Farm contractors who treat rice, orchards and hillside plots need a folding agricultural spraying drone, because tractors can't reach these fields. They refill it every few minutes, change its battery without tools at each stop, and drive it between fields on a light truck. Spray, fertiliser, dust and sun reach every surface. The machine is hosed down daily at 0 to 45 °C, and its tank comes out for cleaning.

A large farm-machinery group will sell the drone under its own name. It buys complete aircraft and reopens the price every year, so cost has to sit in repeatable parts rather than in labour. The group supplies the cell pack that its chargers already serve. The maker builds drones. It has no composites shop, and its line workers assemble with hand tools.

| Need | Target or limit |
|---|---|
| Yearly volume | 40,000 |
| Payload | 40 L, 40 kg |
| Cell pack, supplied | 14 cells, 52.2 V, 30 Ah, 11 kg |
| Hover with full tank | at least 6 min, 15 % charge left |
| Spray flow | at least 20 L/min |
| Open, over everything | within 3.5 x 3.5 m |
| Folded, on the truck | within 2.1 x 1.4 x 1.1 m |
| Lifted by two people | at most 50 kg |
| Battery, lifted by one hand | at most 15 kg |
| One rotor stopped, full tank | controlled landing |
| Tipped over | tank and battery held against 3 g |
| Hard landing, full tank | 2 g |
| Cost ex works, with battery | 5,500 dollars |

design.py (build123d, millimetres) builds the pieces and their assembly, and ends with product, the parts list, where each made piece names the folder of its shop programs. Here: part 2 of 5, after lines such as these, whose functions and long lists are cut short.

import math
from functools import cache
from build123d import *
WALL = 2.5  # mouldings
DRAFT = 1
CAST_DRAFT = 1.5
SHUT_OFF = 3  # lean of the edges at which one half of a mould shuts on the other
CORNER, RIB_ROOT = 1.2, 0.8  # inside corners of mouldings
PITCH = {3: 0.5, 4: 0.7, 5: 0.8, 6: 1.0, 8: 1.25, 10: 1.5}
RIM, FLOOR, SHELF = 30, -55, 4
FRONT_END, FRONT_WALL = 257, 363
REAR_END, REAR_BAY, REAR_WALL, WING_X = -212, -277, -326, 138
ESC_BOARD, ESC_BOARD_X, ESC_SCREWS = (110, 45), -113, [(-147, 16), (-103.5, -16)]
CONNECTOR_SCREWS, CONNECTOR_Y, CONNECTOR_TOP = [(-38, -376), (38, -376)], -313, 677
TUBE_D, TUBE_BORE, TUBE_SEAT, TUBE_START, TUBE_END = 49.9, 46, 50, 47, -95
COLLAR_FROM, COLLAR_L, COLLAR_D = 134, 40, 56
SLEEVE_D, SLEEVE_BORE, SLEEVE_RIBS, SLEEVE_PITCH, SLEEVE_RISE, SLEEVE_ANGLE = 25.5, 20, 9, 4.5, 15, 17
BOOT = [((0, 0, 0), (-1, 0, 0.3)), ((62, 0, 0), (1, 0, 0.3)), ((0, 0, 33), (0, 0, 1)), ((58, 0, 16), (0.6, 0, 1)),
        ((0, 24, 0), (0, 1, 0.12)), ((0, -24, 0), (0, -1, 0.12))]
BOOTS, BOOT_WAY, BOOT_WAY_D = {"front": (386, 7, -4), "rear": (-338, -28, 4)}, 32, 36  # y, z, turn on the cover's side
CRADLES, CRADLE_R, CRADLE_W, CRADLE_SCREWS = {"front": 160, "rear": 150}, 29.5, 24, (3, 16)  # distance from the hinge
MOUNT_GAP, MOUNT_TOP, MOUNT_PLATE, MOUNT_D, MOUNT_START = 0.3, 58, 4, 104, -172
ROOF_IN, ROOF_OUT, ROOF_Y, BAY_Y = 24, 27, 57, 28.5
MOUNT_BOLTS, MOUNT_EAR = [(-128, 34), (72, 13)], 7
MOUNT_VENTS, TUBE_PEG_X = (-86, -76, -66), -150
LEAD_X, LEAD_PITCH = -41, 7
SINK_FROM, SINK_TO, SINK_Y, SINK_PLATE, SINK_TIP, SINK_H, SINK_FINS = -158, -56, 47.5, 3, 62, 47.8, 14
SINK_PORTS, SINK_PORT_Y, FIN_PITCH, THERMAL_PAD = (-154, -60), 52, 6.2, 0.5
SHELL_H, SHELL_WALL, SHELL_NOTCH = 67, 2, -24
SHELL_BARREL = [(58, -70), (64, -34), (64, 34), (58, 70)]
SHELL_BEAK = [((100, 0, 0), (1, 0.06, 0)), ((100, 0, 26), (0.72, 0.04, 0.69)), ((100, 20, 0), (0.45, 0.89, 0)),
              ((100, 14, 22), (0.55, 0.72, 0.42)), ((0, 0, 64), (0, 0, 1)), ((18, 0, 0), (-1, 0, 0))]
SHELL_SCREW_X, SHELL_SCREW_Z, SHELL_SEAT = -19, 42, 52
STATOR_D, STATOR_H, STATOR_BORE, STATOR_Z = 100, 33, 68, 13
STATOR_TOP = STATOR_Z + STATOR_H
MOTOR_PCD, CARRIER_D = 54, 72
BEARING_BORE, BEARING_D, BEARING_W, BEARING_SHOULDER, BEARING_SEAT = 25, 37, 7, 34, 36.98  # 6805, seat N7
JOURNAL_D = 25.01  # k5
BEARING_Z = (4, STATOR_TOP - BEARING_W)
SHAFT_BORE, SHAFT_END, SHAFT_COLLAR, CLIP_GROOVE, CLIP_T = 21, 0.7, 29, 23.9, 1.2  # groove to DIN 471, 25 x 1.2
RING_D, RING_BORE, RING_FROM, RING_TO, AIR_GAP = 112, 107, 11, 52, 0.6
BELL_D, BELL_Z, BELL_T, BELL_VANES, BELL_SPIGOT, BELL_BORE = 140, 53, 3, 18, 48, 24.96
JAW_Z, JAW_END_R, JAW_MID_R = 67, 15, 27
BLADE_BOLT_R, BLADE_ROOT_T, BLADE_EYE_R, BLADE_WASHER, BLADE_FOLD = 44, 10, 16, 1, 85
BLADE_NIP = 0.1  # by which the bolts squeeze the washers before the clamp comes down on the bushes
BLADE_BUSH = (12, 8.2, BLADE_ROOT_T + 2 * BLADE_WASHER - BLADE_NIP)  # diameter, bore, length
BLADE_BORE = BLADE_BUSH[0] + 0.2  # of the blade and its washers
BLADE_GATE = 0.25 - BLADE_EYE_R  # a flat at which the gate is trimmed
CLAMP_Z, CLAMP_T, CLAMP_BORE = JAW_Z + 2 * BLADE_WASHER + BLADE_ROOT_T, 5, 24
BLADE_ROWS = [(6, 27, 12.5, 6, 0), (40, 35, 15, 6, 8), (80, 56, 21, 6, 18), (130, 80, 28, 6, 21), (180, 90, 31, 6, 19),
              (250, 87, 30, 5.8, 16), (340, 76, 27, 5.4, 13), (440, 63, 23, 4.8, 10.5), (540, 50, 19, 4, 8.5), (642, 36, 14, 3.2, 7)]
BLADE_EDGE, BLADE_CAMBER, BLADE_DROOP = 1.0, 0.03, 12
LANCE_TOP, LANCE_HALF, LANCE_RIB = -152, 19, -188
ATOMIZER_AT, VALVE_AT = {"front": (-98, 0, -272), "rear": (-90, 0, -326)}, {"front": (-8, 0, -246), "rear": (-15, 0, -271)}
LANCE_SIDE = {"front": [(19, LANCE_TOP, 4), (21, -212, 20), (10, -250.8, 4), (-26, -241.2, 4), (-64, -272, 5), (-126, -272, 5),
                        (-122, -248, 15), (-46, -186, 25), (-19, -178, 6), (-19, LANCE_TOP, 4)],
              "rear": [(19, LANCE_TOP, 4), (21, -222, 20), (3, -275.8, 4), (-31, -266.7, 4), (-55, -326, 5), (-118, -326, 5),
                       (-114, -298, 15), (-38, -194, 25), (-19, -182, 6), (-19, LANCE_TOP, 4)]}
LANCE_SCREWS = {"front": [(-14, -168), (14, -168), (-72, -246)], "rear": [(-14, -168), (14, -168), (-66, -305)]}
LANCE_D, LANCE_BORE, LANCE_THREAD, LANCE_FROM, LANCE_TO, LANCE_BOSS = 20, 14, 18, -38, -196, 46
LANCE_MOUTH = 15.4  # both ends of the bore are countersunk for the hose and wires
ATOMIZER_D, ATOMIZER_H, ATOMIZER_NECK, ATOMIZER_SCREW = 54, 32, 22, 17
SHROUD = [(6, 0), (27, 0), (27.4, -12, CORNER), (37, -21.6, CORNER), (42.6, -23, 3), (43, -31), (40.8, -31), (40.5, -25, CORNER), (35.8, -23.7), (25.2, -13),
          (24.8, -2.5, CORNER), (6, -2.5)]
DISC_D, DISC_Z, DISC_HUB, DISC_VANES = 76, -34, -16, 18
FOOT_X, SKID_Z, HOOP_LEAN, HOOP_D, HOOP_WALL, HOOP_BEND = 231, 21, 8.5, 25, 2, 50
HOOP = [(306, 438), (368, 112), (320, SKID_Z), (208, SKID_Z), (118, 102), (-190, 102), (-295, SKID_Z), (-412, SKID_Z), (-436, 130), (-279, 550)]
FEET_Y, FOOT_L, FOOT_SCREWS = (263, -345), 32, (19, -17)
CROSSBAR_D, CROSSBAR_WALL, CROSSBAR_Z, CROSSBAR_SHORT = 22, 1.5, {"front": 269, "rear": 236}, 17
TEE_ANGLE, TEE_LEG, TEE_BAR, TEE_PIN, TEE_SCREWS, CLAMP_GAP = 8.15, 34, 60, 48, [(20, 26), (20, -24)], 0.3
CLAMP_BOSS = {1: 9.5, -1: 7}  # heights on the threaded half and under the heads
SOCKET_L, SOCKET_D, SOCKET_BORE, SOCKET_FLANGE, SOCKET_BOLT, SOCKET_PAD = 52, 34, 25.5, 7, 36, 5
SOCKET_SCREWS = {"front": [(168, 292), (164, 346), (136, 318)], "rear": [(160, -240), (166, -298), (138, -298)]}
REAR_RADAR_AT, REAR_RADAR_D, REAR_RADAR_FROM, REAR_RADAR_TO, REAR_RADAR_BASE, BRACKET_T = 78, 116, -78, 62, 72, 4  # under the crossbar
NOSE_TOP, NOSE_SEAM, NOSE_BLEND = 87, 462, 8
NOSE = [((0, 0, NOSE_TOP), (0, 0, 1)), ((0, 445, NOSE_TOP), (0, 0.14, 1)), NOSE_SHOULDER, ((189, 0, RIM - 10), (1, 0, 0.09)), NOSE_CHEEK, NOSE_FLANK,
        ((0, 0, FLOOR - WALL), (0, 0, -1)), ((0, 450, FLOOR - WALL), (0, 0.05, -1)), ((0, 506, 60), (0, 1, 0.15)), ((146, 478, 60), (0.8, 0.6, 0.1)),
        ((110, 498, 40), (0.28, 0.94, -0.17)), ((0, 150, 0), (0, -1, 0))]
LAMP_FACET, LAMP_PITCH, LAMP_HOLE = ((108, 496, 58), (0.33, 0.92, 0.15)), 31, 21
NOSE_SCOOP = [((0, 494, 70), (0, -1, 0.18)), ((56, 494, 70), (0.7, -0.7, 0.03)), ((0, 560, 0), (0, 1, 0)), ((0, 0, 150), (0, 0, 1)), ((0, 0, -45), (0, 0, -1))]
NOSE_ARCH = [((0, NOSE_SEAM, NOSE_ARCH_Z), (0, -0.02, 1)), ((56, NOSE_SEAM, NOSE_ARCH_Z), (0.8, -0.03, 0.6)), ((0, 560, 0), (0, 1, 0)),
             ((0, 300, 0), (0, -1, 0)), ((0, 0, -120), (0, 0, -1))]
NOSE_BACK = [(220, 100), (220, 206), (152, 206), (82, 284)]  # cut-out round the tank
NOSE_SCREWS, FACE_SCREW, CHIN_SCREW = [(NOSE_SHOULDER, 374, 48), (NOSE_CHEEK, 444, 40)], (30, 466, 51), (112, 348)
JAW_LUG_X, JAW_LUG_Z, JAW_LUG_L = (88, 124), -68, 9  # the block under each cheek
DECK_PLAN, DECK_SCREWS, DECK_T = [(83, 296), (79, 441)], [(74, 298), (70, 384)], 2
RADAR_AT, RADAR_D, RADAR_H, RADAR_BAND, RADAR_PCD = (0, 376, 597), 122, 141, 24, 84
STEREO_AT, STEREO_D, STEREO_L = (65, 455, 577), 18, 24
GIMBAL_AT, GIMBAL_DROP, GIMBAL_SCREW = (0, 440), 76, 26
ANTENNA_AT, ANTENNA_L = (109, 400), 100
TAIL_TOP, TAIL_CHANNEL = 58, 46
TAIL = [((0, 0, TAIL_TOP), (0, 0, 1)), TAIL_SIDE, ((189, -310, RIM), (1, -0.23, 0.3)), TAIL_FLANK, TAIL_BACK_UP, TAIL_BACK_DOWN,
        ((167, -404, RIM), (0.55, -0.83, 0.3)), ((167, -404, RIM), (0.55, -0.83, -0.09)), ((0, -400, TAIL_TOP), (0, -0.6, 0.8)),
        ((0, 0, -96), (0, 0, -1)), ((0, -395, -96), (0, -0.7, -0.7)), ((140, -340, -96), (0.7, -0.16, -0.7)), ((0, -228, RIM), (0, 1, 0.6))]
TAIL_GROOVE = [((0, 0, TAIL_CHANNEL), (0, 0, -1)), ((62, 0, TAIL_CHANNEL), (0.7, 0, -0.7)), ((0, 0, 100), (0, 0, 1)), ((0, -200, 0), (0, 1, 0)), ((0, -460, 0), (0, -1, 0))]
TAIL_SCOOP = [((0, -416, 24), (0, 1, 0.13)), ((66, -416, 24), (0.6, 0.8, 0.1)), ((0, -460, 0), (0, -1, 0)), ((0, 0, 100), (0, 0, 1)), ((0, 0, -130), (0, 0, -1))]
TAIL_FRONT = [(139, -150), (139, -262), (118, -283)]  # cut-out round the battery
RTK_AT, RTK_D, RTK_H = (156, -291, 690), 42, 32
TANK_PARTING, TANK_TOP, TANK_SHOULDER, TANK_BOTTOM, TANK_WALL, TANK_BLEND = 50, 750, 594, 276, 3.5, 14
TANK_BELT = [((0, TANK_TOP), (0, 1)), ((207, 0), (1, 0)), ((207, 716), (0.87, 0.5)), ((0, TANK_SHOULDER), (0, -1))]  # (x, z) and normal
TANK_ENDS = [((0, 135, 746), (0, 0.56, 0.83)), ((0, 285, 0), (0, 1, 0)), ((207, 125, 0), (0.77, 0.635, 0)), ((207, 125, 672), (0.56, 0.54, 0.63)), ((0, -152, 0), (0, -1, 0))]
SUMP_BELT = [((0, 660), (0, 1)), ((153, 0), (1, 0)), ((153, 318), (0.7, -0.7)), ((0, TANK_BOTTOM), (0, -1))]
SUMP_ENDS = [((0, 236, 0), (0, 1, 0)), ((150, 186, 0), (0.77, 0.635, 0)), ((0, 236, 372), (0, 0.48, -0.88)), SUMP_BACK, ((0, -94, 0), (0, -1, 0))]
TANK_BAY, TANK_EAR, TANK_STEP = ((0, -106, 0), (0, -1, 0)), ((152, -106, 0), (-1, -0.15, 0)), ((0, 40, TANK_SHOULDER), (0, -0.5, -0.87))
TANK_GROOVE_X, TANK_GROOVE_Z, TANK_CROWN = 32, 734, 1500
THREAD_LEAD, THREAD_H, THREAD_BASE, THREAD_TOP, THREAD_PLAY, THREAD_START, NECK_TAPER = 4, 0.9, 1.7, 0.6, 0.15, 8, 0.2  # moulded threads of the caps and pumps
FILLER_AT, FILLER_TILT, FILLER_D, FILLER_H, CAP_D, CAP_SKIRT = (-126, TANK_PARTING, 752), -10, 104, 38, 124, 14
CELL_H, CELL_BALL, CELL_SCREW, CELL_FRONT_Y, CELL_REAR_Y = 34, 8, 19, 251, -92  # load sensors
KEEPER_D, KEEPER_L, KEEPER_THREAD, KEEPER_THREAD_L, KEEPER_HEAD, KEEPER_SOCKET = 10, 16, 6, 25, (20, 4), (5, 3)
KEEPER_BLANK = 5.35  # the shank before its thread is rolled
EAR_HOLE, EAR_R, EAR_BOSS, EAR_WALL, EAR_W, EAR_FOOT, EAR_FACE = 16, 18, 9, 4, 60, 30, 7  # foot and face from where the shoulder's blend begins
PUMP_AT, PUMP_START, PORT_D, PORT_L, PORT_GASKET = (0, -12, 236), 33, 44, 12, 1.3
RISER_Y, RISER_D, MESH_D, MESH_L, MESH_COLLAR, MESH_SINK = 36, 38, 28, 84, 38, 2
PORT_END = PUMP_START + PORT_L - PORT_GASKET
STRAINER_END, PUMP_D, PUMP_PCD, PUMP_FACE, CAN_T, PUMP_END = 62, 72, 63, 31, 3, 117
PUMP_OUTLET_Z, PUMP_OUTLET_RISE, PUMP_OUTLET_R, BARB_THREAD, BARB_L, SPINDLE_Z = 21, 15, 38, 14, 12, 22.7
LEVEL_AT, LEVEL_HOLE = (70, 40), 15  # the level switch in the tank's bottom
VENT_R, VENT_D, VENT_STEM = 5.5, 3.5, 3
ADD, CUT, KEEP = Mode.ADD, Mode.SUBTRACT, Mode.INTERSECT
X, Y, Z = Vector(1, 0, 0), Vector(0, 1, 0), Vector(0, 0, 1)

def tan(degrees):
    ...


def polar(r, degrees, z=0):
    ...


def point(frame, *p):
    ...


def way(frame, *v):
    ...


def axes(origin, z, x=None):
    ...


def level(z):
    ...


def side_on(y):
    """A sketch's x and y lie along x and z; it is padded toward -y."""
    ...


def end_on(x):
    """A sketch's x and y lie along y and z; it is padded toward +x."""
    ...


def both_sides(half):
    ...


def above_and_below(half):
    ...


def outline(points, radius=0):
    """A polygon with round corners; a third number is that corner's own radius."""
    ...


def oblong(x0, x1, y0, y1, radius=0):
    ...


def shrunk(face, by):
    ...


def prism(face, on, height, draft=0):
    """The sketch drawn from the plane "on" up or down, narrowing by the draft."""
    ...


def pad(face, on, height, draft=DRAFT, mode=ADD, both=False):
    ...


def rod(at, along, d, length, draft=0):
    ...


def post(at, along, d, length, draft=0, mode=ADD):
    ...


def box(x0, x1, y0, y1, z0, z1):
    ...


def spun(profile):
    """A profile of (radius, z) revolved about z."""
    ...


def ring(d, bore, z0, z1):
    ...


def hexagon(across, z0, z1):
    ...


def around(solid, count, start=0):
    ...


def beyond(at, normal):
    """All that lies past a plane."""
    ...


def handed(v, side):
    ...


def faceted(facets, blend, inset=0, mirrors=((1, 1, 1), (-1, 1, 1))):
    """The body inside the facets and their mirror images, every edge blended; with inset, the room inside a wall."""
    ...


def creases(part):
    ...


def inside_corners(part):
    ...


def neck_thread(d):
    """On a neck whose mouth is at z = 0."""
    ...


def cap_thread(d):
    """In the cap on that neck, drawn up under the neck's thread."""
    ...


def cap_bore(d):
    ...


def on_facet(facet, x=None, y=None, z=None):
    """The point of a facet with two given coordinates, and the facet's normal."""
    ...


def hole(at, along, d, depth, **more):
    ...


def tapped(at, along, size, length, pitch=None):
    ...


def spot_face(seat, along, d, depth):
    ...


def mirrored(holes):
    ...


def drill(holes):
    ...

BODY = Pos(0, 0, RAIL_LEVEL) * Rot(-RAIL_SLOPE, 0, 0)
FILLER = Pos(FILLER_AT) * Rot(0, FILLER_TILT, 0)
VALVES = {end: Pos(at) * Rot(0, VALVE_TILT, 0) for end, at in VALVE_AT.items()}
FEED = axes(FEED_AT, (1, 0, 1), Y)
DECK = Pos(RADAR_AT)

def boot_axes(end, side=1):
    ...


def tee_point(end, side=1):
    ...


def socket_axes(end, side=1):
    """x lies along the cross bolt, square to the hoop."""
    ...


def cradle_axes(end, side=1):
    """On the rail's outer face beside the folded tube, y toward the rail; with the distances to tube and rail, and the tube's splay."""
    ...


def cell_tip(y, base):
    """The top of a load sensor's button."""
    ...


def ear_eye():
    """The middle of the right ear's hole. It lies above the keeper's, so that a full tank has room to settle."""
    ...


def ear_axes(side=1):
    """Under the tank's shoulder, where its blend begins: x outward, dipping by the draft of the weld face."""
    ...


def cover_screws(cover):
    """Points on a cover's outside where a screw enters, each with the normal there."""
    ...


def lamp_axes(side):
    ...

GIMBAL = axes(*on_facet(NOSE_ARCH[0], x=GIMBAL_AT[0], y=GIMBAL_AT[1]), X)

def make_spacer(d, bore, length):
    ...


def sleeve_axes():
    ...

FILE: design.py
def boot_room():
    r = SLEEVE_BORE / 2 + 1.5
    mouth = sleeve_axes() * (rod((0, 0, -8), Z, 2 * r, 16) + prism(outline([(-r, 0), (r, 0), (r + 1, 25), (-r - 1, 25)]), level(-8), 16))
    return faceted(BOOT + [((0, 0, -30), (0, 0, -1))], 10, 2, [(1, 1, 1)]) + mouth


def make_cable_boot():
    with BuildPart() as boot:
        add(faceted(BOOT + [((0, 0, -30), (0, 0, -1))], 10, 0, [(1, 1, 1)]))
        add([beyond((0, 0, 0), -Z), boot_room()], mode=CUT)
    return boot.part


def cradle_holes(end):
    return [hole((4, cradle_axes(end)[2] + y, 0), -X, 4.5, 5) for y in CRADLE_SCREWS]


def make_cradle(end="front", machined=True):
    """Takes the folded arm by its collar, and is its stop."""
    _, out, rail, splay = cradle_axes(end)
    half = CRADLE_W / 2
    x = out + CRADLE_R + half * (tan(DRAFT) - tan(splay)) - (COLLAR_D / 2 - (CRADLES[end] - half - COLLAR_FROM) * tan(0.5)) / math.cos(math.radians(splay))
    jaw = [(x + 21, 39, 1.5), (x + 22, 35, 1.5), (x + 4, CRADLE_R, 10), (x - CRADLE_R, CRADLE_R, CRADLE_R - 0.5)]
    profile = [(0, rail + 23), (4, rail + 23), (4, rail - 4, 3), (x + 2, 33.5, 10), *above_and_below(jaw), (x + 2, -33.5, 10),
               (x - 20, -32, 20), (x - 35, -9, 20), (0, rail - 29)]
    with BuildPart() as cradle:
        pad(outline(profile), level(0), half, both=True)
        web = outline([(3.5, rail - 7), (x, 31.2), (x - 22, -21), (x - 33, -7), (3.5, rail - 28)]) - Face(Wire.make_circle(CRADLE_R + 2.8, Plane((x, 0, 0))))
        web = shrunk(shrunk(web.face(), 1.2), -1.2)
        for k in (1, -1):
            pad(web, level(k * half), -k * (half - WALL / 2), mode=CUT)
        fillet(inside_corners(cradle), RIB_ROOT)
        if machined:
            drill(cradle_holes(end))
    return cradle.part


# ---------------------------------------------------------------- motor pod
def mount_holes():
    holes = [hole(polar(MOTOR_PCD / 2, 45 + 90 * k, MOUNT_TOP), -Z, 5.5, MOUNT_PLATE + 1) for k in range(4)]
    holes += [hole(Z * MOUNT_TOP, -Z, LANCE_THREAD - 0.5, MOUNT_TOP - LANCE_BOSS + 2, ream=LANCE_THREAD + 0.03)]
    for x, y in MOUNT_BOLTS:
        holes += [hole((x, y, MOUNT_GAP), Z, 5.5, MOUNT_EAR + 1), tapped((x, -y, MOUNT_GAP), Z, 5, MOUNT_EAR + 2)]
    for k in (1, -1):
        holes += [hole((x, k * SINK_PORT_Y, ROOF_OUT), -Z, 3.4, 4) for x in SINK_PORTS] + [tapped((SHELL_SCREW_X, k * SHELL_SEAT, SHELL_SCREW_Z), Y * -k, 3, 10)]
    return holes


def mount_room():
    """The hollow under a mount half: tube seat, controller bays, cable room and pedestal."""
    room = rod((MOUNT_START - 9, 0, 0), X, TUBE_D, TUBE_END - MOUNT_START + 10) + rod((0, 0, 0), Z, MOUNT_D - 5, MOUNT_TOP - MOUNT_PLATE, CAST_DRAFT)
    bays = [(-22, 42), (SINK_TO + 0.9, 45), (SINK_TO + 0.9, 75), (MOUNT_START + 2.5, 75), (MOUNT_START + 2.5, BAY_Y + 2.3), (TUBE_END, BAY_Y + 2.3)]
    return room + prism(outline(above_and_below(bays)), level(0), ROOF_IN, 2)


def mount_sides():
    """All that lies outside the open sides of the controller bays."""
    return [beyond(Y * k * (ROOF_Y + 0.7), (0, k, tan(SHUT_OFF))) for k in (1, -1)]


def mount_windows():
    """Cored from below: the vents over the controllers and the way for the motor's leads."""
    vents = [prism(oblong(x - 2.6, x + 2.6, k * 30, k * 43, 2), level(ROOF_IN), 4, 5) for x in MOUNT_VENTS for k in (1, -1)]
    return vents + [prism(oblong(LEAD_X - 5, LEAD_X + 6, -13, 13, 4), level(MOUNT_TOP - MOUNT_PLATE), 5, 4)]


def make_motor_mount(machined=True, windows=True):
    """Two of these clamp the arm's tube; each carries one motor, and roofs both controllers."""
    with BuildPart() as mount:
        post((0, 0, 0), Z, MOUNT_D, MOUNT_TOP, CAST_DRAFT)
        roof = [(-20, 45), (SINK_TO + 3.6, 48), (SINK_TO + 3.6, ROOF_Y + 0.7), (MOUNT_START, ROOF_Y + 0.7), (MOUNT_START, BAY_Y), (TUBE_END - 3, BAY_Y)]
        pad(outline(above_and_below(roof)), level(0), ROOF_OUT, CAST_DRAFT)
        add(mount_sides(), mode=CUT)
        saddle = rod((MOUNT_START, 0, 0), X, TUBE_D + 6, TUBE_END - MOUNT_START) + box(MOUNT_START, TUBE_END, -BAY_Y - 1, BAY_Y + 1, 0, 11)
        add(saddle & prism(oblong(MOUNT_START, TUBE_END, -40, 40), level(0), 30, CAST_DRAFT))
        x, y = MOUNT_BOLTS[1]
        pad(outline(above_and_below([(40, y + 14), (x + 7, y + 6, 6)])), level(0), MOUNT_EAR, 3)
        for k in (1, -1):
            pad(oblong(SHELL_SCREW_X - 4.5, SHELL_SCREW_X + 4.5, k * 42, k * (SHELL_SEAT + (SHELL_SCREW_Z - 5) * tan(DRAFT))), level(0), SHELL_SCREW_Z + 6)
        add(mount_room(), mode=CUT)
        post(Z * (MOUNT_TOP - MOUNT_PLATE), -Z, 27, MOUNT_TOP - MOUNT_PLATE - LANCE_BOSS, 3)
        post(Z * MOUNT_TOP, -Z, LANCE_THREAD - 1.5, MOUNT_TOP - LANCE_BOSS - 2, 3, CUT)
        post((TUBE_PEG_X, 0, TUBE_D / 2 + 1), -Z, 6, 3, 5)
        x, y = MOUNT_BOLTS[0]
        for k in (1, -1):
            add(rod((x, k * y, ROOF_IN), -Z, 14, ROOF_IN, CAST_DRAFT) - beyond((0, k * (BAY_Y + 1), 0), Y * -k))
            add(rod((x, k * y, 0), Z, 15.5, ROOF_OUT, CAST_DRAFT) - beyond((0, k * (BAY_Y + 1.5), 0), Y * k))
            post((x, k * y, ROOF_OUT + 1), -Z, 10.8, ROOF_OUT + 1 - MOUNT_EAR, 2, CUT)
        add(beyond(Z * MOUNT_GAP, -Z), mode=CUT)
        if windows:
            add(mount_windows(), mode=CUT)
        if machined:
            drill(mount_holes())
    return mount.part


@cache
def pod_body(inset=0):
    barrel = spun([(0, SHELL_BARREL[0][1]), *[(r - inset, z, 30 if abs(z) < SHELL_H else 0) for r, z in SHELL_BARREL], (0, SHELL_BARREL[-1][1])])
    return Rot(0, 0, -90) * barrel + faceted(SHELL_BEAK, 8, inset, [(1, j, k) for j in (1, -1) for k in (1, -1)])


def shell_openings():
    """Round the motors and round the arm, all widening toward the seam."""
    ends = [beyond(Z * k * (SHELL_H - 0.6), (0, -tan(0.6), k)) for k in (1, -1)]
    return ends + [prism(oblong(-90, SHELL_NOTCH, -ROOF_OUT - 2.8, ROOF_OUT + 2.8, 3), side_on(0), -70, DRAFT)]


def shell_wells(d, floor):
    return [rod((SHELL_SCREW_X, floor, k * SHELL_SCREW_Z), Y, d, 14, -DRAFT) for k in (1, -1)]


def make_pod_shell(holes=True):
    with BuildPart() as shell:
        add(pod_body())
        add(pod_body(SHELL_WALL) - shell_wells(10, SHELL_SEAT), mode=CUT)
        add([beyond((0, 0, 0), -Y), *shell_openings(), *shell_wells(7, SHELL_SEAT + SHELL_WALL)], mode=CUT)
        if holes:
            add([rod((SHELL_SCREW_X, SHELL_SEAT, k * SHELL_SCREW_Z), Y, 3.4, SHELL_WALL) for k in (1, -1)], mode=CUT)
    return shell.part


def sink_holes():
    ends = [(Vector(0, SINK_PORT_Y, k * SINK_H / 2), Z * -k) for k in (1, -1)]
    holes = [tapped(at + X * x, along, 3, 9) for at, along in ends for x in SINK_PORTS]
    return holes + [tapped((x, SINK_Y, z), Y, 3, 8) for x, z in ESC_SCREWS]


def make_heat_sink(machined=True):
    face, half = side_on(SINK_Y), SINK_H / 2
    with BuildPart() as sink:
        pad(oblong(SINK_FROM, SINK_TO, -half, half), face, -9, CAST_DRAFT)
        pad(oblong(SINK_FROM + 7.3, SINK_TO - 7.3, -40, 40), side_on(SINK_Y + 9), 9 - SINK_PLATE, 2, CUT)
        for k in range(SINK_FINS):
            x = ESC_SCREWS[0][0] + k * FIN_PITCH
            pad(oblong(x - 1.1, x + 1.1, 0.5 - half, half - 0.5), face, SINK_Y - SINK_TIP, 1.8)
        for x, z in ESC_SCREWS:
            pad(oblong(x - FIN_PITCH, x + FIN_PITCH, z - 3.5, z + 3.5), face, -6, 3)
        if machined:
            drill(sink_holes())
    return sink.part


def make_lamp_lens():
    """Closes a controller's bay beside the sink, over the board's signal lamps."""
    with BuildPart() as lens:
        face = oblong(MOUNT_START + 3.5, SINK_FROM, -SINK_H / 2, SINK_H / 2, 2.5)
        pad(face, side_on(SINK_Y), SINK_Y - SINK_TIP, 0.5)
        pad(shrunk(face, 1.6), side_on(SINK_Y), SINK_Y - SINK_TIP + 1.6, mode=CUT)
        fillet(inside_corners(lens), RIB_ROOT)
    return lens.part


def carrier_holes():
    return [tapped(polar(MOTOR_PCD / 2, 45 + 90 * k), Z, 5, 11.5) for k in range(4)]


def make_stator_carrier(machined=True):
    stock = 0 if machined else 0.5
    lean = 0 if machined else tan(CAST_DRAFT)
    seat, shoulder, outer, top = BEARING_SEAT / 2 - stock, BEARING_SHOULDER / 2 - stock, STATOR_BORE / 2 + stock, STATOR_TOP
    low, high = BEARING_Z[0] + BEARING_W - stock, BEARING_Z[1] + stock
    with BuildPart() as carrier:
        add(spun([(seat, 0), (CARRIER_D / 2, 0), (CARRIER_D / 2 - 0.4, STATOR_Z + stock), (outer + lean * STATOR_H / 2, STATOR_Z + stock), (outer, top),
                  (32, top), (30.8, 4, 1), (22.2, 4, 1), (21, top), (seat, top), (seat - lean * 14, high), (shoulder - lean * 28, high),
                  (shoulder, low), (seat - lean * 14, low)]))
        add(around(prism(oblong(20.2, 31.8, -4.5, 4.5), level(3), 13, 3), 4, 45))
        add(around(prism(oblong(20, 33, -1.9, 1.9), level(3), 36, CAST_DRAFT), 4))
        if machined:
            drill(carrier_holes())
    return carrier.part


def jaw_outline(inset=0):
    """The lozenge of the blade clamp."""
    lean = math.degrees(math.acos((JAW_MID_R - JAW_END_R) / BLADE_BOLT_R))
    mid, end = polar(JAW_MID_R - inset, lean), polar(JAW_END_R - inset, lean) + X * BLADE_BOLT_R
    with BuildSketch() as jaw:
        with BuildLine():
            for k in (1, -1):
                ThreePointArc((-mid.X, k * mid.Y), (0, k * (JAW_MID_R - inset)), (mid.X, k * mid.Y))
                ThreePointArc((k * end.X, end.Y), (k * (BLADE_BOLT_R + JAW_END_R - inset), 0), (k * end.X, -end.Y))
                for j in (1, -1):
                    Line((j * mid.X, k * mid.Y), (j * end.X, k * end.Y))
        make_face()
    return jaw.face()


def bell_holes():
    return [tapped((k * BLADE_BOLT_R, 0, JAW_Z), -Z, 8, JAW_Z - BELL_Z + 2.5) for k in (1, -1)]


def make_rotor_bell(machined=True):
    """Carries the magnet ring; its rim is a fan, and its top the lower jaw of the blade clamp."""
    stock = 0 if machined else 0.5
    bore, spigot = BELL_BORE / 2 - stock, RING_BORE / 2 - 0.02 + stock
    with BuildPart() as bell:
        add(spun([(0, BELL_Z), (BELL_D / 2, BELL_Z), (BELL_D / 2 - 0.2, BELL_Z + BELL_T), (0, BELL_Z + BELL_T)]))
        pad(jaw_outline(), level(BELL_Z + BELL_T), JAW_Z - BELL_Z - BELL_T, 2)
        add(prism(jaw_outline(3), level(BELL_Z), JAW_Z - BELL_Z - 3, 3) & prism(oblong(-30, 30, -40, 40), level(BELL_Z), 15, 3), mode=CUT)
        add(spun([(0, STATOR_TOP - stock), (14.3, STATOR_TOP - stock), (14.5, STATOR_TOP + 1.5), (16.5, STATOR_TOP + 3), (17.2, JAW_Z - 1), (0, JAW_Z - 1)]))
        add(spun([(50.6, BELL_Z), (51, BELL_SPIGOT), (spigot, BELL_SPIGOT), (spigot + stock / 2, RING_TO - stock), (RING_D / 2 - 0.2, RING_TO - stock), (RING_D / 2, BELL_Z)]))
        add(around(prism(oblong(RING_D / 2 + 4.5, BELL_D / 2 - 0.6, -1.1, 1.1), level(BELL_Z), -5, 3), BELL_VANES, 10))
        add(spun([(0, STATOR_TOP - 1), (bore, STATOR_TOP - 1), (bore - stock * 1.5, JAW_Z), (0, JAW_Z)]), mode=CUT)
        for k in (1, -1):
            post((k * BLADE_BOLT_R, 0, JAW_Z), -Z, 6, JAW_Z - BELL_Z - 2, 3, CUT)
            add(Pos(k * BLADE_BOLT_R, 0, JAW_Z) * spun([(7.5, 0), (8, -9), (11.3, -9), (11.8, 0)]), mode=CUT)
        if machined:
            drill(bell_holes())
    return bell.part


def shaft_profile():
    r, groove = JOURNAL_D / 2, BEARING_Z[0] - CLIP_T - 0.1
    return [(SHAFT_BORE / 2, SHAFT_END), (r - 0.4, SHAFT_END), (r, SHAFT_END + 0.4), (r, groove), (CLIP_GROOVE / 2, groove), (CLIP_GROOVE / 2, BEARING_Z[0]),
            (r, BEARING_Z[0]), (r, JAW_Z), (SHAFT_COLLAR / 2, JAW_Z), (SHAFT_COLLAR / 2, JAW_Z + 2), (SHAFT_BORE / 2, JAW_Z + 2)]


def make_rotor_shaft():
    """Hollow, so that the lance's shaft passes through the lower motor."""
    with BuildPart() as shaft:
        add(spun(shaft_profile()))
    return shaft.part


def make_blade_clamp(holes=True):
    with BuildPart() as clamp:
        pad(jaw_outline(), level(CLAMP_Z), CLAMP_T, 3)
        fillet(clamp.edges().group_by(Axis.Z)[-1], 1.5)
        add(spun([(18.4, CLAMP_Z), (22.4, CLAMP_Z), (21.8, JAW_Z + BLADE_NIP), (19.1, JAW_Z + BLADE_NIP)]))
        if holes:
            for x, d in ((-BLADE_BOLT_R, 8.7), (0, CLAMP_BORE + 0.6), (BLADE_BOLT_R, 8.7)):
                post((x, 0, CLAMP_Z), Z, d, CLAMP_T, 3.4, CUT)
    return clamp.part


def make_blade_bush():
    return make_spacer(*BLADE_BUSH)


def make_hub_cap():
    top, r = CLAMP_Z + CLAMP_T, CLAMP_BORE / 2 - 0.03
    with BuildPart() as cap:
        add(spun([(0, top + 3), (21, top + 3, 2), (22, top), (r, top), (r - 0.05, top - 4), (r - 1.5, top - 4), (r - 1.6, top), (0, top)]))
    return cap.part


def aerofoil(x, chord, lead, thick, pitch, side):
    """Points of a blade's section from the leading to the trailing edge: side 1 above, -1 below, 0 the camber line."""
    points = []
    for u in (0, 0.02, 0.08, 0.2, 0.4, 0.6, 0.8, 1):
        half = thick * 1.3 * math.sqrt(u) * (1 - u) + BLADE_EDGE / 2 * u
        camber = 4 * BLADE_CAMBER * min(pitch / 7, 1) * chord * u * (1 - u)
        points.append(Vector(x, lead - u * chord, camber + side * half).rotate(Axis.X, pitch) - Z * BLADE_DROOP * (x / BLADE_ROWS[-1][0]) ** 2)
    return points


def make_blade(sense=1, holes=True):
    """sense 1 turns anticlockwise, seen from above."""
    sections = []
    for row in BLADE_ROWS:
        skin = aerofoil(*row, 1)[::-1] + aerofoil(*row, -1)[1:]
        sections.append(Face(Wire([Edge.make_spline(skin, parameters=list(range(len(skin)))), Edge.make_line(skin[-1], skin[0])])))
    with BuildPart() as blade:
        loft(sections)
        half = BLADE_ROOT_T / 2
        add(spun([(0, -half), (BLADE_EYE_R - 0.3, -half), (BLADE_EYE_R, 0), (BLADE_EYE_R - 0.3, half), (0, half)]) - beyond(X * BLADE_GATE, -X))
        add([spun([(8.5, k * half), (8.8, k * 1.8), (13.2, k * 1.8), (13.5, k * half)]) for k in (1, -1)], mode=CUT)  # cored under the washers
        if holes:
            post(Z * -BLADE_ROOT_T, Z, BLADE_BORE, 2 * BLADE_ROOT_T, mode=CUT)
        if sense < 0:
            mirror(about=Plane.XZ, mode=Mode.REPLACE)
    return blade.part


# ---------------------------------------------------------------- lance and atomizer
def lance_shaft_profile():
    r, thread, sink = LANCE_D / 2, LANCE_THREAD / 2, (LANCE_MOUTH - LANCE_BORE) / 2
    bore = [(LANCE_MOUTH / 2, LANCE_TO), (LANCE_BORE / 2, LANCE_TO + sink), (LANCE_BORE / 2, LANCE_FROM - sink), (LANCE_MOUTH / 2, LANCE_FROM)]
    return [*bore, (thread - 0.7, LANCE_FROM), (thread, LANCE_FROM - 0.7), (thread, -MOUNT_TOP), (r, -MOUNT_TOP), (r, LANCE_RIB + 1.6),
            (r - 1, LANCE_RIB + 1.6), (r - 1, LANCE_RIB - 1.55), (r, LANCE_RIB - 1.55), (r, LANCE_TO + 0.5), (r - 0.5, LANCE_TO)]


def make_lance_shaft():
    with BuildPart() as shaft:
        add(spun(lance_shaft_profile()))
    return shaft.part


def lance_seats(end):
    """Round seats in the seam, for the shaft, the valve and the atomizer's neck."""
    return [rod((0, 0, LANCE_RIB + 1.5), Z, LANCE_D, 60), rod((0, 0, LANCE_RIB - 5), Z, LANCE_D - 2, 10), VALVES[end] * rod((0, 0, -6), Z, 14, 12),
            rod(Vector(ATOMIZER_AT[end]) - Z * 6, Z, ATOMIZER_NECK, 12)]


def make_lance_half(end="rear", side=1, holes=True):
    """side 1 takes the screws' threads, side -1 their heads."""
    with BuildPart() as half:
        pad(outline(LANCE_SIDE[end]), side_on(0), -LANCE_HALF, 0.6)
        fillet(half.edges().group_by(Axis.Y)[-1], 3)
        rib = prism(oblong(-27, 22, LANCE_RIB - 1.4, LANCE_RIB + 1.4), side_on(LANCE_HALF - WALL), LANCE_HALF - WALL, 0.6)
        add(prism(shrunk(outline(LANCE_SIDE[end]), WALL), side_on(0), WALL - LANCE_HALF, 0.6) - rib, mode=CUT)
        fillet(inside_corners(half), CORNER)
        for x, z in LANCE_SCREWS[end]:
            post((x, 0, z), Y, 6.6, LANCE_HALF - 2, -0.6)
        add([beyond(Y * CLAMP_GAP, -Y), *lance_seats(end)], mode=CUT)
        if holes:
            for x, z in LANCE_SCREWS[end]:
                post((x, 0, z), Y, *((2.45, LANCE_HALF - 3) if side > 0 else (3.5, LANCE_HALF)), 0.5, CUT)
        if side < 0:
            mirror(about=Plane.XZ, mode=Mode.REPLACE)
    return half.part


def shroud_holes():
    return [hole(FEED.position, way(FEED, -Z), 6.2, 4)]


def make_disc_shroud(machined=True, holes=True):
    with BuildPart() as shroud:
        add(spun(SHROUD if holes else [(0, 0), *SHROUD[1:-1], (0, -WALL)]))
        if holes:
            add([rod((0, k * ATOMIZER_SCREW, 0), -Z, 3.4, WALL) for k in (1, -1)], mode=CUT)
        if machined:
            drill(shroud_holes())
    return shroud.part

def make_spray_disc(holes=True):
    """Flings the liquid off its vanes; a flat in its bore takes the torque."""
    with BuildPart() as disc:
        add(spun([(0, DISC_Z), (DISC_D / 2, DISC_Z), (DISC_D / 2 - 0.5, DISC_Z + 2), (5.6, DISC_Z + 2), (5.2, DISC_HUB), (0, DISC_HUB)]))
        add(around(prism(oblong(28, DISC_D / 2 - 1, -0.6, 0.6), level(DISC_Z + 2), 3, 2), DISC_VANES))
        if holes:
            add(rod(Z * DISC_HUB, -Z, 6.02, DISC_HUB - DISC_Z, -0.6) - beyond((2.51, 0, DISC_HUB), (1, 0, tan(0.6))), mode=CUT)
    return disc.part


# ---------------------------------------------------------------- landing gear
def hoop_corners():
    """In the hoop's own plane: x forward, y up from the skid."""
    return [(y, (z - SKID_Z) / math.cos(math.radians(HOOP_LEAN))) for y, z in HOOP]


def hoop_holes():
    path = [Vector(p) for p in hoop_corners()]
    return [hole(top + (knee - top).normalized() * SOCKET_BOLT + Z * HOOP_D / 2, -Z, 5.3, HOOP_D + 1) for top, knee in (path[:2], path[:-3:-1])]


def make_landing_hoop():
    with BuildPart() as hoop:
        with BuildLine() as path:
            FilletPolyline(*hoop_corners(), radius=HOOP_BEND)
        with BuildSketch(Plane(path.wire() @ 0, z_dir=path.wire() % 0)):
            Circle(HOOP_D / 2)
            Circle(HOOP_D / 2 - HOOP_WALL, mode=CUT)
        sweep(path=path.wire())
        drill(hoop_holes())
    return hoop.part


def socket_seat(end, side=1):
    """The frame's underside, in a socket's axes."""
    return socket_axes(end, side).inverse() * BODY * level(FLOOR)


def socket_holes(end, side=1):
    seat, mid = socket_seat(end), Z * -SOCKET_BOLT
    holes = [hole(Z * -SOCKET_L, Z, SOCKET_BORE, SOCKET_L), hole(mid + X * SOCKET_D / 2, -X, 5.3, SOCKET_D + 1)]
    holes += [spot_face(mid + X * k * 15, X * -k, 12, 2) for k in (1, -1)]
    holes += [tapped(point(seat, *p), way(seat, -Z), 5, SOCKET_FLANGE + 2) for p in SOCKET_SCREWS[end]]
    return holes if side > 0 else mirrored(holes)


def make_leg_socket(end="front", side=1, machined=True):
    seat = socket_seat(end)
    up = way(seat, Z)
    middle = point(seat.inverse(), Z * (seat.position.dot(up) / up.Z))
    with BuildSketch() as flange:
        add(Face(outline(SOCKET_SCREWS[end]).outer_wire().offset_2d(10)))
        with Locations((middle.X, middle.Y)):
            Circle(SOCKET_D / 2 + 3)
    with BuildPart() as socket:
        post(Z * -SOCKET_L, Z, SOCKET_D - 3, SOCKET_L + 30, -DRAFT)
        add(seat * beyond((0, 0, 0), Z), mode=CUT)
        pad(flange.face(), seat, -SOCKET_FLANGE, round(up.get_angle(Z)) + 3)
        post(Z * -SOCKET_L, Z, HOOP_D - 0.6, SOCKET_L - 0.5, 1.3, CUT)
        post(Z * -1, Z, HOOP_D - 4, 30, CAST_DRAFT, CUT)
        if machined:
            drill(socket_holes(end))
        if side < 0:
            mirror(about=Plane.YZ, mode=Mode.REPLACE)
    return socket.part


def crossbar_half(end):
    return round(tee_point(end).X - CROSSBAR_SHORT)


def crossbar_holes(end):
    return [hole((side * (tee_point(end).X - TEE_PIN), CROSSBAR_D / 2, 0), -Y, 4, CROSSBAR_D + 1) for side in (1, -1)]


def make_crossbar(end="front"):
    with BuildPart() as bar:
        add(end_on(0) * ring(CROSSBAR_D, CROSSBAR_D - 2 * CROSSBAR_WALL, -crossbar_half(end), crossbar_half(end)))
        drill(crossbar_holes(end))
    return bar.part


def tee_screws(side=-1):
    """x, z and the height of the boss."""
    return [(*p, CLAMP_BOSS[side]) for p in TEE_SCREWS] + [(*tuple(polar(TEE_PIN, TEE_ANGLE))[:2], 22 if side > 0 else 16)]


def clamp_screw_holes(screws, side):
    for x, z, height in screws:
        post((x, 0, z), Y, 2.95 if side > 0 else 4, height, 0.55, CUT)


def tee_seats():
    return [rod(Z * -50, Z, HOOP_D, 100), rod((0, 0, 0), (1, 0, tan(TEE_ANGLE)), CROSSBAR_D + 0.4, 80)]


def make_tee_half(side=1, holes=True):
    """z along the leg. side 1 takes the screws' threads, side -1 their heads."""
    bar, out = polar(TEE_BAR, TEE_ANGLE), polar(16, TEE_ANGLE + 90)
    with BuildPart() as tee:
        post(Z * -50, Z, HOOP_D + 6, 100)
        post((0, 0, 0), (1, 0, tan(TEE_ANGLE)), CROSSBAR_D + 6, 80)
        pad(outline([(5, 31), (23, 32, 4), (42, 14), (42, -4), (23, -30, 4), (5, -29)]), side_on(0), -3.3)
        for x, z, height in tee_screws(side):
            post((x, 0, z), Y, 8.4, height, DRAFT)
        pad(outline([(-20, TEE_LEG), (30, TEE_LEG), tuple(bar + out)[:2], tuple(bar - out)[:2], (30, -TEE_LEG), (-20, -TEE_LEG)]), side_on(CLAMP_GAP), -25, mode=KEEP)
        add(tee_seats(), mode=CUT)
        if holes:
            clamp_screw_holes(tee_screws(side), side)
        if side < 0:
            mirror(about=Plane.XZ, mode=Mode.REPLACE)
    return tee.part


def foot_screws(side=-1):
    return [(x, 0, CLAMP_BOSS[side]) for x in FOOT_SCREWS]


def make_foot_half(side=1, holes=True):
    """z along the skid, x up."""
    with BuildPart() as foot:
        post(Z * -FOOT_L, Z, HOOP_D + 6, 2 * FOOT_L)
        pad(oblong(-SKID_Z, -13, -FOOT_L, FOOT_L), side_on(CLAMP_GAP), -4, 0.5)
        for x, z, height in foot_screws(side):
            pad(oblong(x - 3.9 - 2 * (x > 0), x + 4, -4.5, 4.5, 2), side_on(0), -height)
        pad(oblong(-30, 30, -FOOT_L / 2, FOOT_L / 2), side_on(CLAMP_GAP), -20, mode=KEEP)
        add(tee_seats()[0], mode=CUT)
        if holes:
            clamp_screw_holes(foot_screws(side), side)
        if side < 0:
            mirror(about=Plane.XZ, mode=Mode.REPLACE)
    return foot.part


def bracket_holes():
    at = Vector(6, -8, REAR_RADAR_AT + 19)
    return [hole(at, Y, 2.4, 17), hole(at, Y, 3.2, 7), hole(Z * REAR_RADAR_AT, X, CROSSBAR_D, 13)]


def make_radar_bracket(large=True, machined=True, holes=True):
    """Hangs the rear radar from the crossbar by a slit collar; its face x = 0 lies on the radar."""
    r, top = (REAR_RADAR_D / 2 - 1 if large else 14), REAR_RADAR_AT
    with BuildPart() as bracket:
        post((0, 0, 0), X, 2 * r, BRACKET_T, DRAFT)
        pad(outline([(-r * 0.7, 0), (r * 0.7, 0), (12, top), (-12, top)]), end_on(0), BRACKET_T)
        post(Z * top, X, CROSSBAR_D + 8, 12, DRAFT)
        pad(oblong(-8, 8, top + 10, top + 24, 2), end_on(0), 12, 0.5)
        add(beyond(Z * (top + 24), (tan(SHUT_OFF), 0, 1)), mode=CUT)
        if holes:
            post((0, 0, 0), X, REAR_RADAR_BASE + 0.6 if large else 14.3, BRACKET_T, DRAFT, CUT)
            post((12, 0, top), -X, CROSSBAR_D - 0.6, 12, -0.6, CUT)
            pad(oblong(-1.9, 1.9, top, top + 30), end_on(0), 12, 0.5, CUT)
            if large:
                add([rod((0, k * 46, 0), X, 4.5, BRACKET_T) for k in (1, -1)], mode=CUT)
        if machined:
            drill(bracket_holes())
    return bracket.part


# ---------------------------------------------------------------- nose and tail
@cache
def nose_body(inset=0):
    body = (faceted(NOSE + [LAMP_FACET], NOSE_BLEND, inset) - faceted(NOSE_SCOOP, 8, -inset)).solid()
    return body.fillet(4 - inset, creases(body)) - faceted(NOSE_ARCH, 8, -inset)


@cache
def nose_room():
    room = nose_body(WALL).solid()
    return room.fillet(CORNER, creases(room))


def seam_axes():
    """On the seam round the face: y down, z ahead."""
    return axes((0, NOSE_SEAM, RIM), (0, 1, tan(DRAFT)), X)


def nose_seam(way_ahead):
    """All that lies ahead of, or behind, the seam round the face."""
    return beyond(seam_axes().position, way(seam_axes(), Z * way_ahead))


def nose_back():
    return prism(outline(both_sides(NOSE_BACK), 6), level(RIM), 70, DRAFT)


def hood_holes():
    return [hole(at, -normal, 3.4, WALL + 1) for at, normal in cover_screws("nose")]


def make_nose_hood(machined=True, holes=True):
    radar = point(BODY.inverse(), RADAR_AT)
    with BuildPart() as hood:
        add(nose_body())
        add(nose_body(WALL), mode=CUT)
        add([beyond(Z * RIM, -Z), nose_seam(1), nose_back()], mode=CUT)
        for x, y in both_sides(DECK_SCREWS):
            post((x, y, NOSE_TOP - 1), -Z, 6.4, 8, DRAFT)
        if holes:
            add([rod((x, y, NOSE_TOP), -Z, 2.3, 9) for x, y in both_sides(DECK_SCREWS)], mode=CUT)
            add([rod((x, y, NOSE_TOP), -Z, d, WALL) for x, y, d in ((0, radar.Y + 6, 40), (STEREO_AT[0], 408, 16), (-STEREO_AT[0], 408, 16))], mode=CUT)
        if machined:
            drill(hood_holes())
    return hood.part


def chin_back():
    """The chin ends at the frame's wall, but for two tabs under the frame's floor."""
    return beyond((0, FRONT_WALL + 0.3, RIM), (0, -1, tan(CAST_DRAFT)))


def boot_ways(end):
    return [hole(point(boot_axes(end, side), BOOT_WAY, 0, 0), way(boot_axes(end, side), -Z), BOOT_WAY_D, WALL + 1) for side in (1, -1)]


def chin_tabs():
    x, y = CHIN_SCREW
    return [prism(oblong(side * x - 14, side * x + 14, y - 8, FRONT_WALL + 5, 4), level(FLOOR), -WALL) for side in (1, -1)]


def make_nose_chin(machined=True, holes=True):
    with BuildPart() as chin:
        add(nose_body())
        add(nose_room(), mode=CUT)
        add([beyond(Z * RIM, Z), nose_seam(1), chin_back()], mode=CUT)
        add(chin_tabs())
        if holes:
            add([rod((x, y, FLOOR), -Z, d, WALL) for x, y, d in both_sides([(*CHIN_SCREW, 4.5), (*ANTENNA_AT, 8.2)])], mode=CUT)
            add([rod(point(GIMBAL, x, 0, -1), Z, d, WALL + 2) for x, d in ((-GIMBAL_SCREW, 4.6), (0, 14), (GIMBAL_SCREW, 4.6))], mode=CUT)
        if machined:
            drill(boot_ways("front"))
    return chin.part


def make_nose_face(holes=True):
    (x, y, z), (inner, outer), seam = FACE_SCREW, JAW_LUG_X, seam_axes()
    with BuildPart() as face:
        add(nose_body())
        for side in (1, -1):
            pad(oblong(side * inner, side * outer, RIM - FLOOR, RIM - JAW_LUG_Z, 2.5), seam, JAW_LUG_L, 1.6)
            pocket = prism(oblong(side * (inner + 2), side * (outer - 2), RIM - FLOOR + 2, RIM - JAW_LUG_Z - 2, 1.5), seam, JAW_LUG_L - WALL, 2.5)
            add(pocket.fillet(RIB_ROOT, pocket.faces().sort_by(Axis.Y)[-1].edges()), mode=CUT)
        add([nose_room(), nose_seam(-1)], mode=CUT)
        reach = on_facet(NOSE_SCOOP[0], x=x, z=z)[0].Y - y
        add([rod((side * x, y, z), Y, 7, reach - 1.3, -0.6) for side in (1, -1)])
        fillet(inside_corners(face), RIB_ROOT)
        for side in (1, -1):
            post((side * x, y, z), Y, 2.9, reach - 3, 0.5, CUT)
            if holes:
                add([rod(point(lamp_axes(side), k * LAMP_PITCH / 2, 0, 0) - Y * 10, Y, LAMP_HOLE, 20, DRAFT) for k in (1, -1)], mode=CUT)
    return face.part


def deck_hoods(d, start, stop):
    """Housings of the two stereo cameras."""
    x, y, z = Vector(STEREO_AT) - Vector(RADAR_AT)
    arch = outline([(-d / 2 - 0.5, -25), (d / 2 + 0.5, -25), (d / 2 - 0.1, d / 2, d / 2 - 0.3), (0.1 - d / 2, d / 2, d / 2 - 0.3)])
    ends = [beyond((0, y + start + 12, z + d / 2), (0, -1, 0.3)), beyond((0, y + stop, z), (0, 1, 0.05))]
    return [prism(arch, Pos(side * x, 0, z) * side_on(y + 10), 10 - start) - ends for side in (1, -1)]


def deck_room():
    drum = spun([(0, -3), (RADAR_D / 2 + 1.5, -3, CORNER), (RADAR_D / 2 + 1.5 + 50 * tan(10), -53), (0, -53)])
    hoods = [room.solid().fillet(CORNER, creases(room)) for room in deck_hoods(STEREO_D + 1, -52, -1 - WALL)]
    return drum + hoods + DECK.inverse() * BODY * beyond(Z * NOSE_TOP, -Z)


def deck_holes():
    return [hole(handed(STEREO_AT, side) - Vector(RADAR_AT) - Y, -Y, STEREO_D, WALL + 1.5) for side in (1, -1)]


def deck_plate():
    plan = prism(outline(both_sides(DECK_PLAN), 8), Pos(0, -RADAR_AT[1], -45), 50, DRAFT)
    return plan - DECK.inverse() * BODY * beyond(Z * (NOSE_TOP + DECK_T), Z)


def hooded_plate():
    with BuildPart() as plate:
        add([deck_plate(), *deck_hoods(STEREO_D + 6, -54, -1)])
        add(DECK.inverse() * BODY * beyond(Z * NOSE_TOP, -Z), mode=CUT)
        fillet(inside_corners(plate).filter_by(lambda e: e.length > 2 * DECK_T), RIB_ROOT)
    return plate.part


def make_radar_deck(machined=True, holes=True):
    """Lies on the hood, stands the front radar upright and hoods the stereo pair."""
    hood = DECK.inverse() * BODY
    with BuildPart() as deck:
        add(deck_plate())
        add(spun([(0, 0), (RADAR_D / 2 + 3.5, 0, 2), (RADAR_D / 2 + 3.5 + 45 * tan(10), -45), (0, -45)]))
        fillet(inside_corners(deck), CORNER)
        add(hooded_plate())
        add(deck_room(), mode=CUT)
        if holes:
            add([rod((0, 0, 0), -Z, 30, 3), *around(rod(X * RADAR_PCD / 2, -Z, 4.5, 3), 3, 90)], mode=CUT)
            add([rod(point(hood, x, y, NOSE_TOP + 1) + Z * 3, -Z, 3.6, 6) for x, y in both_sides(DECK_SCREWS)], mode=CUT)
        if machined:
            drill(deck_holes())
    return deck.part


@cache
def tail_body(inset=0):
    return faceted(TAIL, 8, inset) - faceted(TAIL_GROOVE, 6, -inset) - faceted(TAIL_SCOOP, 8, -inset)


def antenna_turrets(inset=0):
    up = way(BODY.inverse(), Z)
    seats = [point(BODY.inverse(), handed(RTK_AT, side)) for side in (1, -1)]
    return [rod((at.X, at.Y, RIM + 4), Z, RTK_D + 13 - 2 * inset, 60, 4) - beyond(at - up * inset, up) for at in seats]


def tail_front():
    return prism(outline(both_sides(TAIL_FRONT), 5), level(RIM), 70, DRAFT)


def tail_holes(cover):
    return [hole(at, -normal, 3.4, WALL + 1) for at, normal in cover_screws(cover)] + (boot_ways("rear") if cover == "tail pan" else [])


def tail_window():
    """For the battery connector."""
    y = point(BODY.inverse(), 0, CONNECTOR_Y, CONNECTOR_TOP - 9).Y
    return prism(oblong(-53, 53, y - 13, y + 13, 4), level(TAIL_CHANNEL - WALL), WALL, DRAFT)


def make_tail_top(machined=True):
    with BuildPart() as top:
        add([tail_body(), *antenna_turrets()])
        add(tail_body(WALL) + antenna_turrets(WALL), mode=CUT)
        add([beyond(Z * RIM, -Z), tail_front()], mode=CUT)
        fillet(inside_corners(top), CORNER)
        add([tail_window()] + [rod(point(BODY.inverse(), handed(RTK_AT, side)) - Z * 6, Z, 14, 12, DRAFT) for side in (1, -1)], mode=CUT)
        if machined:
            drill(tail_holes("tail top"))
    return top.part


def pan_front():
    return beyond((0, REAR_WALL - 0.3, RIM), (0, 1, tan(CAST_DRAFT)))


def pan_wall():
    return beyond((0, REAR_WALL - 0.3 + (RIM - FLOOR) * tan(CAST_DRAFT), FLOOR), (0, 1, -tan(CAST_DRAFT)))


def pan_room():
    """Open toward the frame; under the frame's floor a wall closes it."""
    well = (tail_body(WALL) - Pos(0, -WALL, 0) * pan_wall() - beyond(Z * FLOOR, Z)).solid()
    return tail_body(WALL) - beyond(Z * FLOOR, -Z) + well.fillet(CORNER, creases(well).filter_by(lambda e: e.center().Z < FLOOR - 1))


def make_tail_pan(machined=True):
    with BuildPart() as pan:
        add(tail_body())
        add(pan_room(), mode=CUT)
        add([beyond(Z * RIM, Z), pan_front(), pan_wall()], mode=CUT)
        if machined:
            drill(tail_holes("tail pan"))
    return pan.part


# ---------------------------------------------------------------- tank and pumps
def belt(sides, lean=1):
    """Facets that run fore and aft, drafted both ways from the tank's parting."""
    return [((x, TANK_PARTING, z), (nx, k * lean * tan(CAST_DRAFT), nz)) for (x, z), (nx, nz) in sides for k in (1, -1)]


def hollowing(*facets):
    """The facets round all that lies outside every one of these."""
    return [(at, tuple(-Vector(normal))) for at, normal in facets] + [((0, -400, 0), (0, -1, 0)), ((0, 0, 0), (0, 0, -1))]


def tank_groove(inset):
    """Runs fore and aft over the top, crowned so that both halves of the mould draw."""
    section = outline(both_sides([(TANK_GROOVE_X + inset * tan(22.5), TANK_GROOVE_Z - inset), (TANK_GROOVE_X + inset * tan(22.5) + 40, TANK_GROOVE_Z - inset + 40)]), 8 + inset)
    crown = Axis((0, TANK_PARTING, TANK_GROOVE_Z - TANK_CROWN), X)
    return Solid.revolve((side_on(TANK_PARTING) * section).rotate(crown, -10), 20, crown)


@cache
def tank_body(inset=0, neck=FILLER_H):
    seat = (tuple(cell_tip(CELL_REAR_Y, RIM)), (0, -tan(CAST_DRAFT), -1))
    filler = [(0, -30), (66 - inset, -30), (60 - inset, 8 - inset / 2, 7 - inset), (FILLER_D / 2 - inset, 17 - inset * 0.38, 5 + inset),
              (FILLER_D / 2 - inset - (neck - 17) * tan(NECK_TAPER), neck), (0, neck)]
    with BuildPart() as body:
        add(faceted(belt(TANK_BELT) + TANK_ENDS, TANK_BLEND, inset))
        add(faceted(hollowing(seat, TANK_STEP), 10, -inset), mode=CUT)
        fillet(creases(body), 8 - inset)
        add(faceted(hollowing(TANK_BAY, TANK_EAR), 5, -inset), mode=CUT)
        fillet(creases(body), 6.5 - inset)
        add(tank_groove(inset), mode=CUT)
        fillet(creases(body), 6.2 - inset)
        add(faceted(belt(SUMP_BELT) + SUMP_ENDS, TANK_BLEND, inset))
        fillet(creases(body), 5 + inset)
        add(FILLER * Rot(0, 0, 90) * spun(filler))
        fillet(creases(body).sort_by(Axis.Z)[:-1], 3 + inset)
        if not inset:
            add(FILLER * level(FILLER_H) * neck_thread(FILLER_D))
    return body.part


def sump_axes():
    """On the tank's bottom over the pumps, z into the tank."""
    at, normal = on_facet(belt(SUMP_BELT)[-1], x=0, y=PUMP_AT[1])
    return axes(at, -normal, X)


def tank_holes():
    sump = sump_axes()
    return [hole(point(sump, *at), way(sump, Z), d, TANK_WALL + 1) for at, d in (((0, RISER_Y), 25), (LEVEL_AT, LEVEL_HOLE))]


def make_tank():
    with BuildPart() as tank:
        add(tank_body())
        add(tank_body(TANK_WALL, FILLER_H + 1), mode=CUT)
        drill(tank_holes())
    return tank.part


def make_tank_ear(holes=True):
    """Hangs beside the rail, round a keeper. Its foot cups the shoulder's blend, so that a pull goes up the tank's side"""
    eye, face, half = point(ear_axes().inverse(), ear_eye()).Z, end_on(EAR_FACE), EAR_W / 2
    shoulder = outline([(-2 * EAR_FOOT, 0), (TANK_BLEND, 0, TANK_BLEND), (TANK_BLEND, 2 * TANK_BLEND), (-2 * EAR_FOOT, 2 * TANK_BLEND)])
    with BuildPart() as ear:
        pad(outline(both_sides([(half, EAR_WALL), (half, -EAR_WALL - 1), (EAR_R - 2, eye - EAR_R, EAR_R)])), face, -EAR_WALL)
        pad(oblong(-half, half, -EAR_WALL - 1, EAR_WALL), face, -EAR_FACE - EAR_FOOT)
        post((EAR_FACE, 0, eye), -X, EAR_HOLE + 2 * EAR_WALL, EAR_BOSS, DRAFT)
        pad(shoulder, Rot(0, -DRAFT, 0) * side_on(EAR_W), 2 * EAR_W, 0, CUT)
        if holes:
            post((EAR_FACE, 0, eye), -X, EAR_HOLE, EAR_BOSS, -0.5, CUT)
    return ear.part


def keeper_profile(thread):
    """z from the end of the shoulder. Next to it the shank stays as it was headed, one pitch long."""
    (head, high), r, pitch = KEEPER_HEAD, KEEPER_D / 2, PITCH[KEEPER_THREAD]
    neck, top = KEEPER_BLANK / 2, KEEPER_L + high
    shank = [(neck - 0.5, -KEEPER_THREAD_L), (thread / 2, pitch - KEEPER_THREAD_L), (thread / 2, -pitch), (neck, -pitch), (neck, 0)]
    return list(dict.fromkeys([(0, -KEEPER_THREAD_L), *shank, (r, 0), (r, KEEPER_L), (head / 2, KEEPER_L), (head / 2, top - 1), (head / 2 - 1, top), (0, top)]))


def make_tank_keeper(thread=KEEPER_THREAD):
    """A shoulder screw, tight on the rail and clear of the ear all round, so that the sensors weigh freely"""
    (across, deep), top = KEEPER_SOCKET, KEEPER_L + KEEPER_HEAD[1]
    with BuildPart() as keeper:
        add(spun(keeper_profile(thread)))
        add(hexagon(across, top - deep, top), mode=CUT)
    return keeper.part


def make_tank_cap(holes=True):
    """An umbrella valve under its vents keeps the spray in."""
    r, low, top = cap_bore(FILLER_D), FILLER_H - CAP_SKIRT, FILLER_H + 2
    with BuildPart() as cap:
        add(level(FILLER_H) * cap_thread(FILLER_D))
        add(spun([(0, top), (r - 0.1, top), (r + 0.07, low), (r + 2.1, low), (r + 2.5, top), (CAP_D / 2 - 3, top), (CAP_D / 2 - 2.5, low), (CAP_D / 2, low),
                  (CAP_D / 2 - 0.5, top + 3, 3), (0, top + 3)]))
        add(around(prism(oblong(12, r + 4, -1.1, 1.1), level(top + 3), 5, 2), 6))
        add(spun([(10.8, top + 3), (13.4, top + 3), (13, top + 12), (11.2, top + 12)]))
        if holes:
            add(around(rod((VENT_R, 0, top), Z, VENT_D, 3), 4), mode=CUT)  # let in the air for 24 L/min
            post(Z * top, Z, VENT_STEM, 3, mode=CUT)
            post(polar(9.6, 45, top), Z, 1, 3, mode=CUT)  # bleeds a warm tank
    return cap.part


def port_axes(side):
    """Of a port's thread, timed so that the pump's outlet ends up facing the flowmeter."""
    return axes(X * (side * PORT_END + THREAD_LEAD * PUMP_OUTLET_RISE / 360), X * side, -Y)


def barrel_axes():
    return axes(Y * -STRAINER_END, -Y, X)


def manifold_bores():
    """Cores of the pump ports, the strainer's barrel with its seat, and the riser."""
    bore = PORT_D - 7
    barrel = rod(Y * -STRAINER_END, Y, bore - 2, STRAINER_END, DRAFT) + rod((0, 0, 0), Y, MESH_D + 0.6, RISER_Y, 0.55)
    barrel += rod(Y * -STRAINER_END, Y, MESH_COLLAR, MESH_SINK, DRAFT)
    return [rod(X * k * PORT_END, X * -k, bore, PORT_END, DRAFT) for k in (1, -1)] + [barrel, rod((0, RISER_Y, 45), -Z, RISER_D - 6, 60, 0.6)]


def make_pump_manifold():
    """Welded under the tank. The riser opens into the end of the strainer; both pumps draw from the room round its mesh."""
    seat = Pos(PUMP_AT).inverse() * sump_axes()
    with BuildPart() as manifold:
        post(X * (PORT_L - PORT_END), X, PORT_D, 2 * (PORT_END - PORT_L))
        post((0, 0, 0), -Y, PORT_D - 2, STRAINER_END - PORT_L)
        for along, end in ((X, PORT_END), (-X, PORT_END), (-Y, STRAINER_END)):
            add(axes(along * end, along, Z) * rod(Z * -PORT_L, Z, PORT_D, PORT_L, NECK_TAPER))
        post((0, 0, 0), Y, MESH_D + 6.5, RISER_Y)
        post(Y * RISER_Y, Z, RISER_D, 45, 0.6)
        post(Y * RISER_Y, -Z, RISER_D, 18, 0.6)
        post(Y * RISER_Y, Y, 10, RISER_D / 2 + 0.3)
        add([at * neck_thread(PORT_D) for at in (port_axes(1), port_axes(-1), barrel_axes())])
        add(seat * beyond((0, 0, 0), Z), mode=CUT)
        for bore in manifold_bores():
            add(bore, mode=CUT)
    return manifold.part


def make_strainer_cap():
    r = cap_bore(PORT_D)
    with BuildPart() as cap:
        add(spun([(0, PORT_GASKET), (r - 0.1, PORT_GASKET), (r + 0.2, -PORT_L), (r + 2.8, -PORT_L), (r + 2.2, PORT_GASKET + 3, 2), (0, PORT_GASKET + 3)]))
        add(around(prism(oblong(r + 1, r + 5.5, -1.6, 1.6), level(-PORT_L), PORT_L + 3, DRAFT), 8))
        add(cap_thread(PORT_D))
    return cap.part


def volute_holes():
    return [tapped((PUMP_OUTLET_R, 0, PUMP_OUTLET_Z), -X, 8, BARB_THREAD + 2.5, 1)]


def outlet_core():
    return rod((25, 0, PUMP_OUTLET_Z), X, 6.7, 45, -0.55)
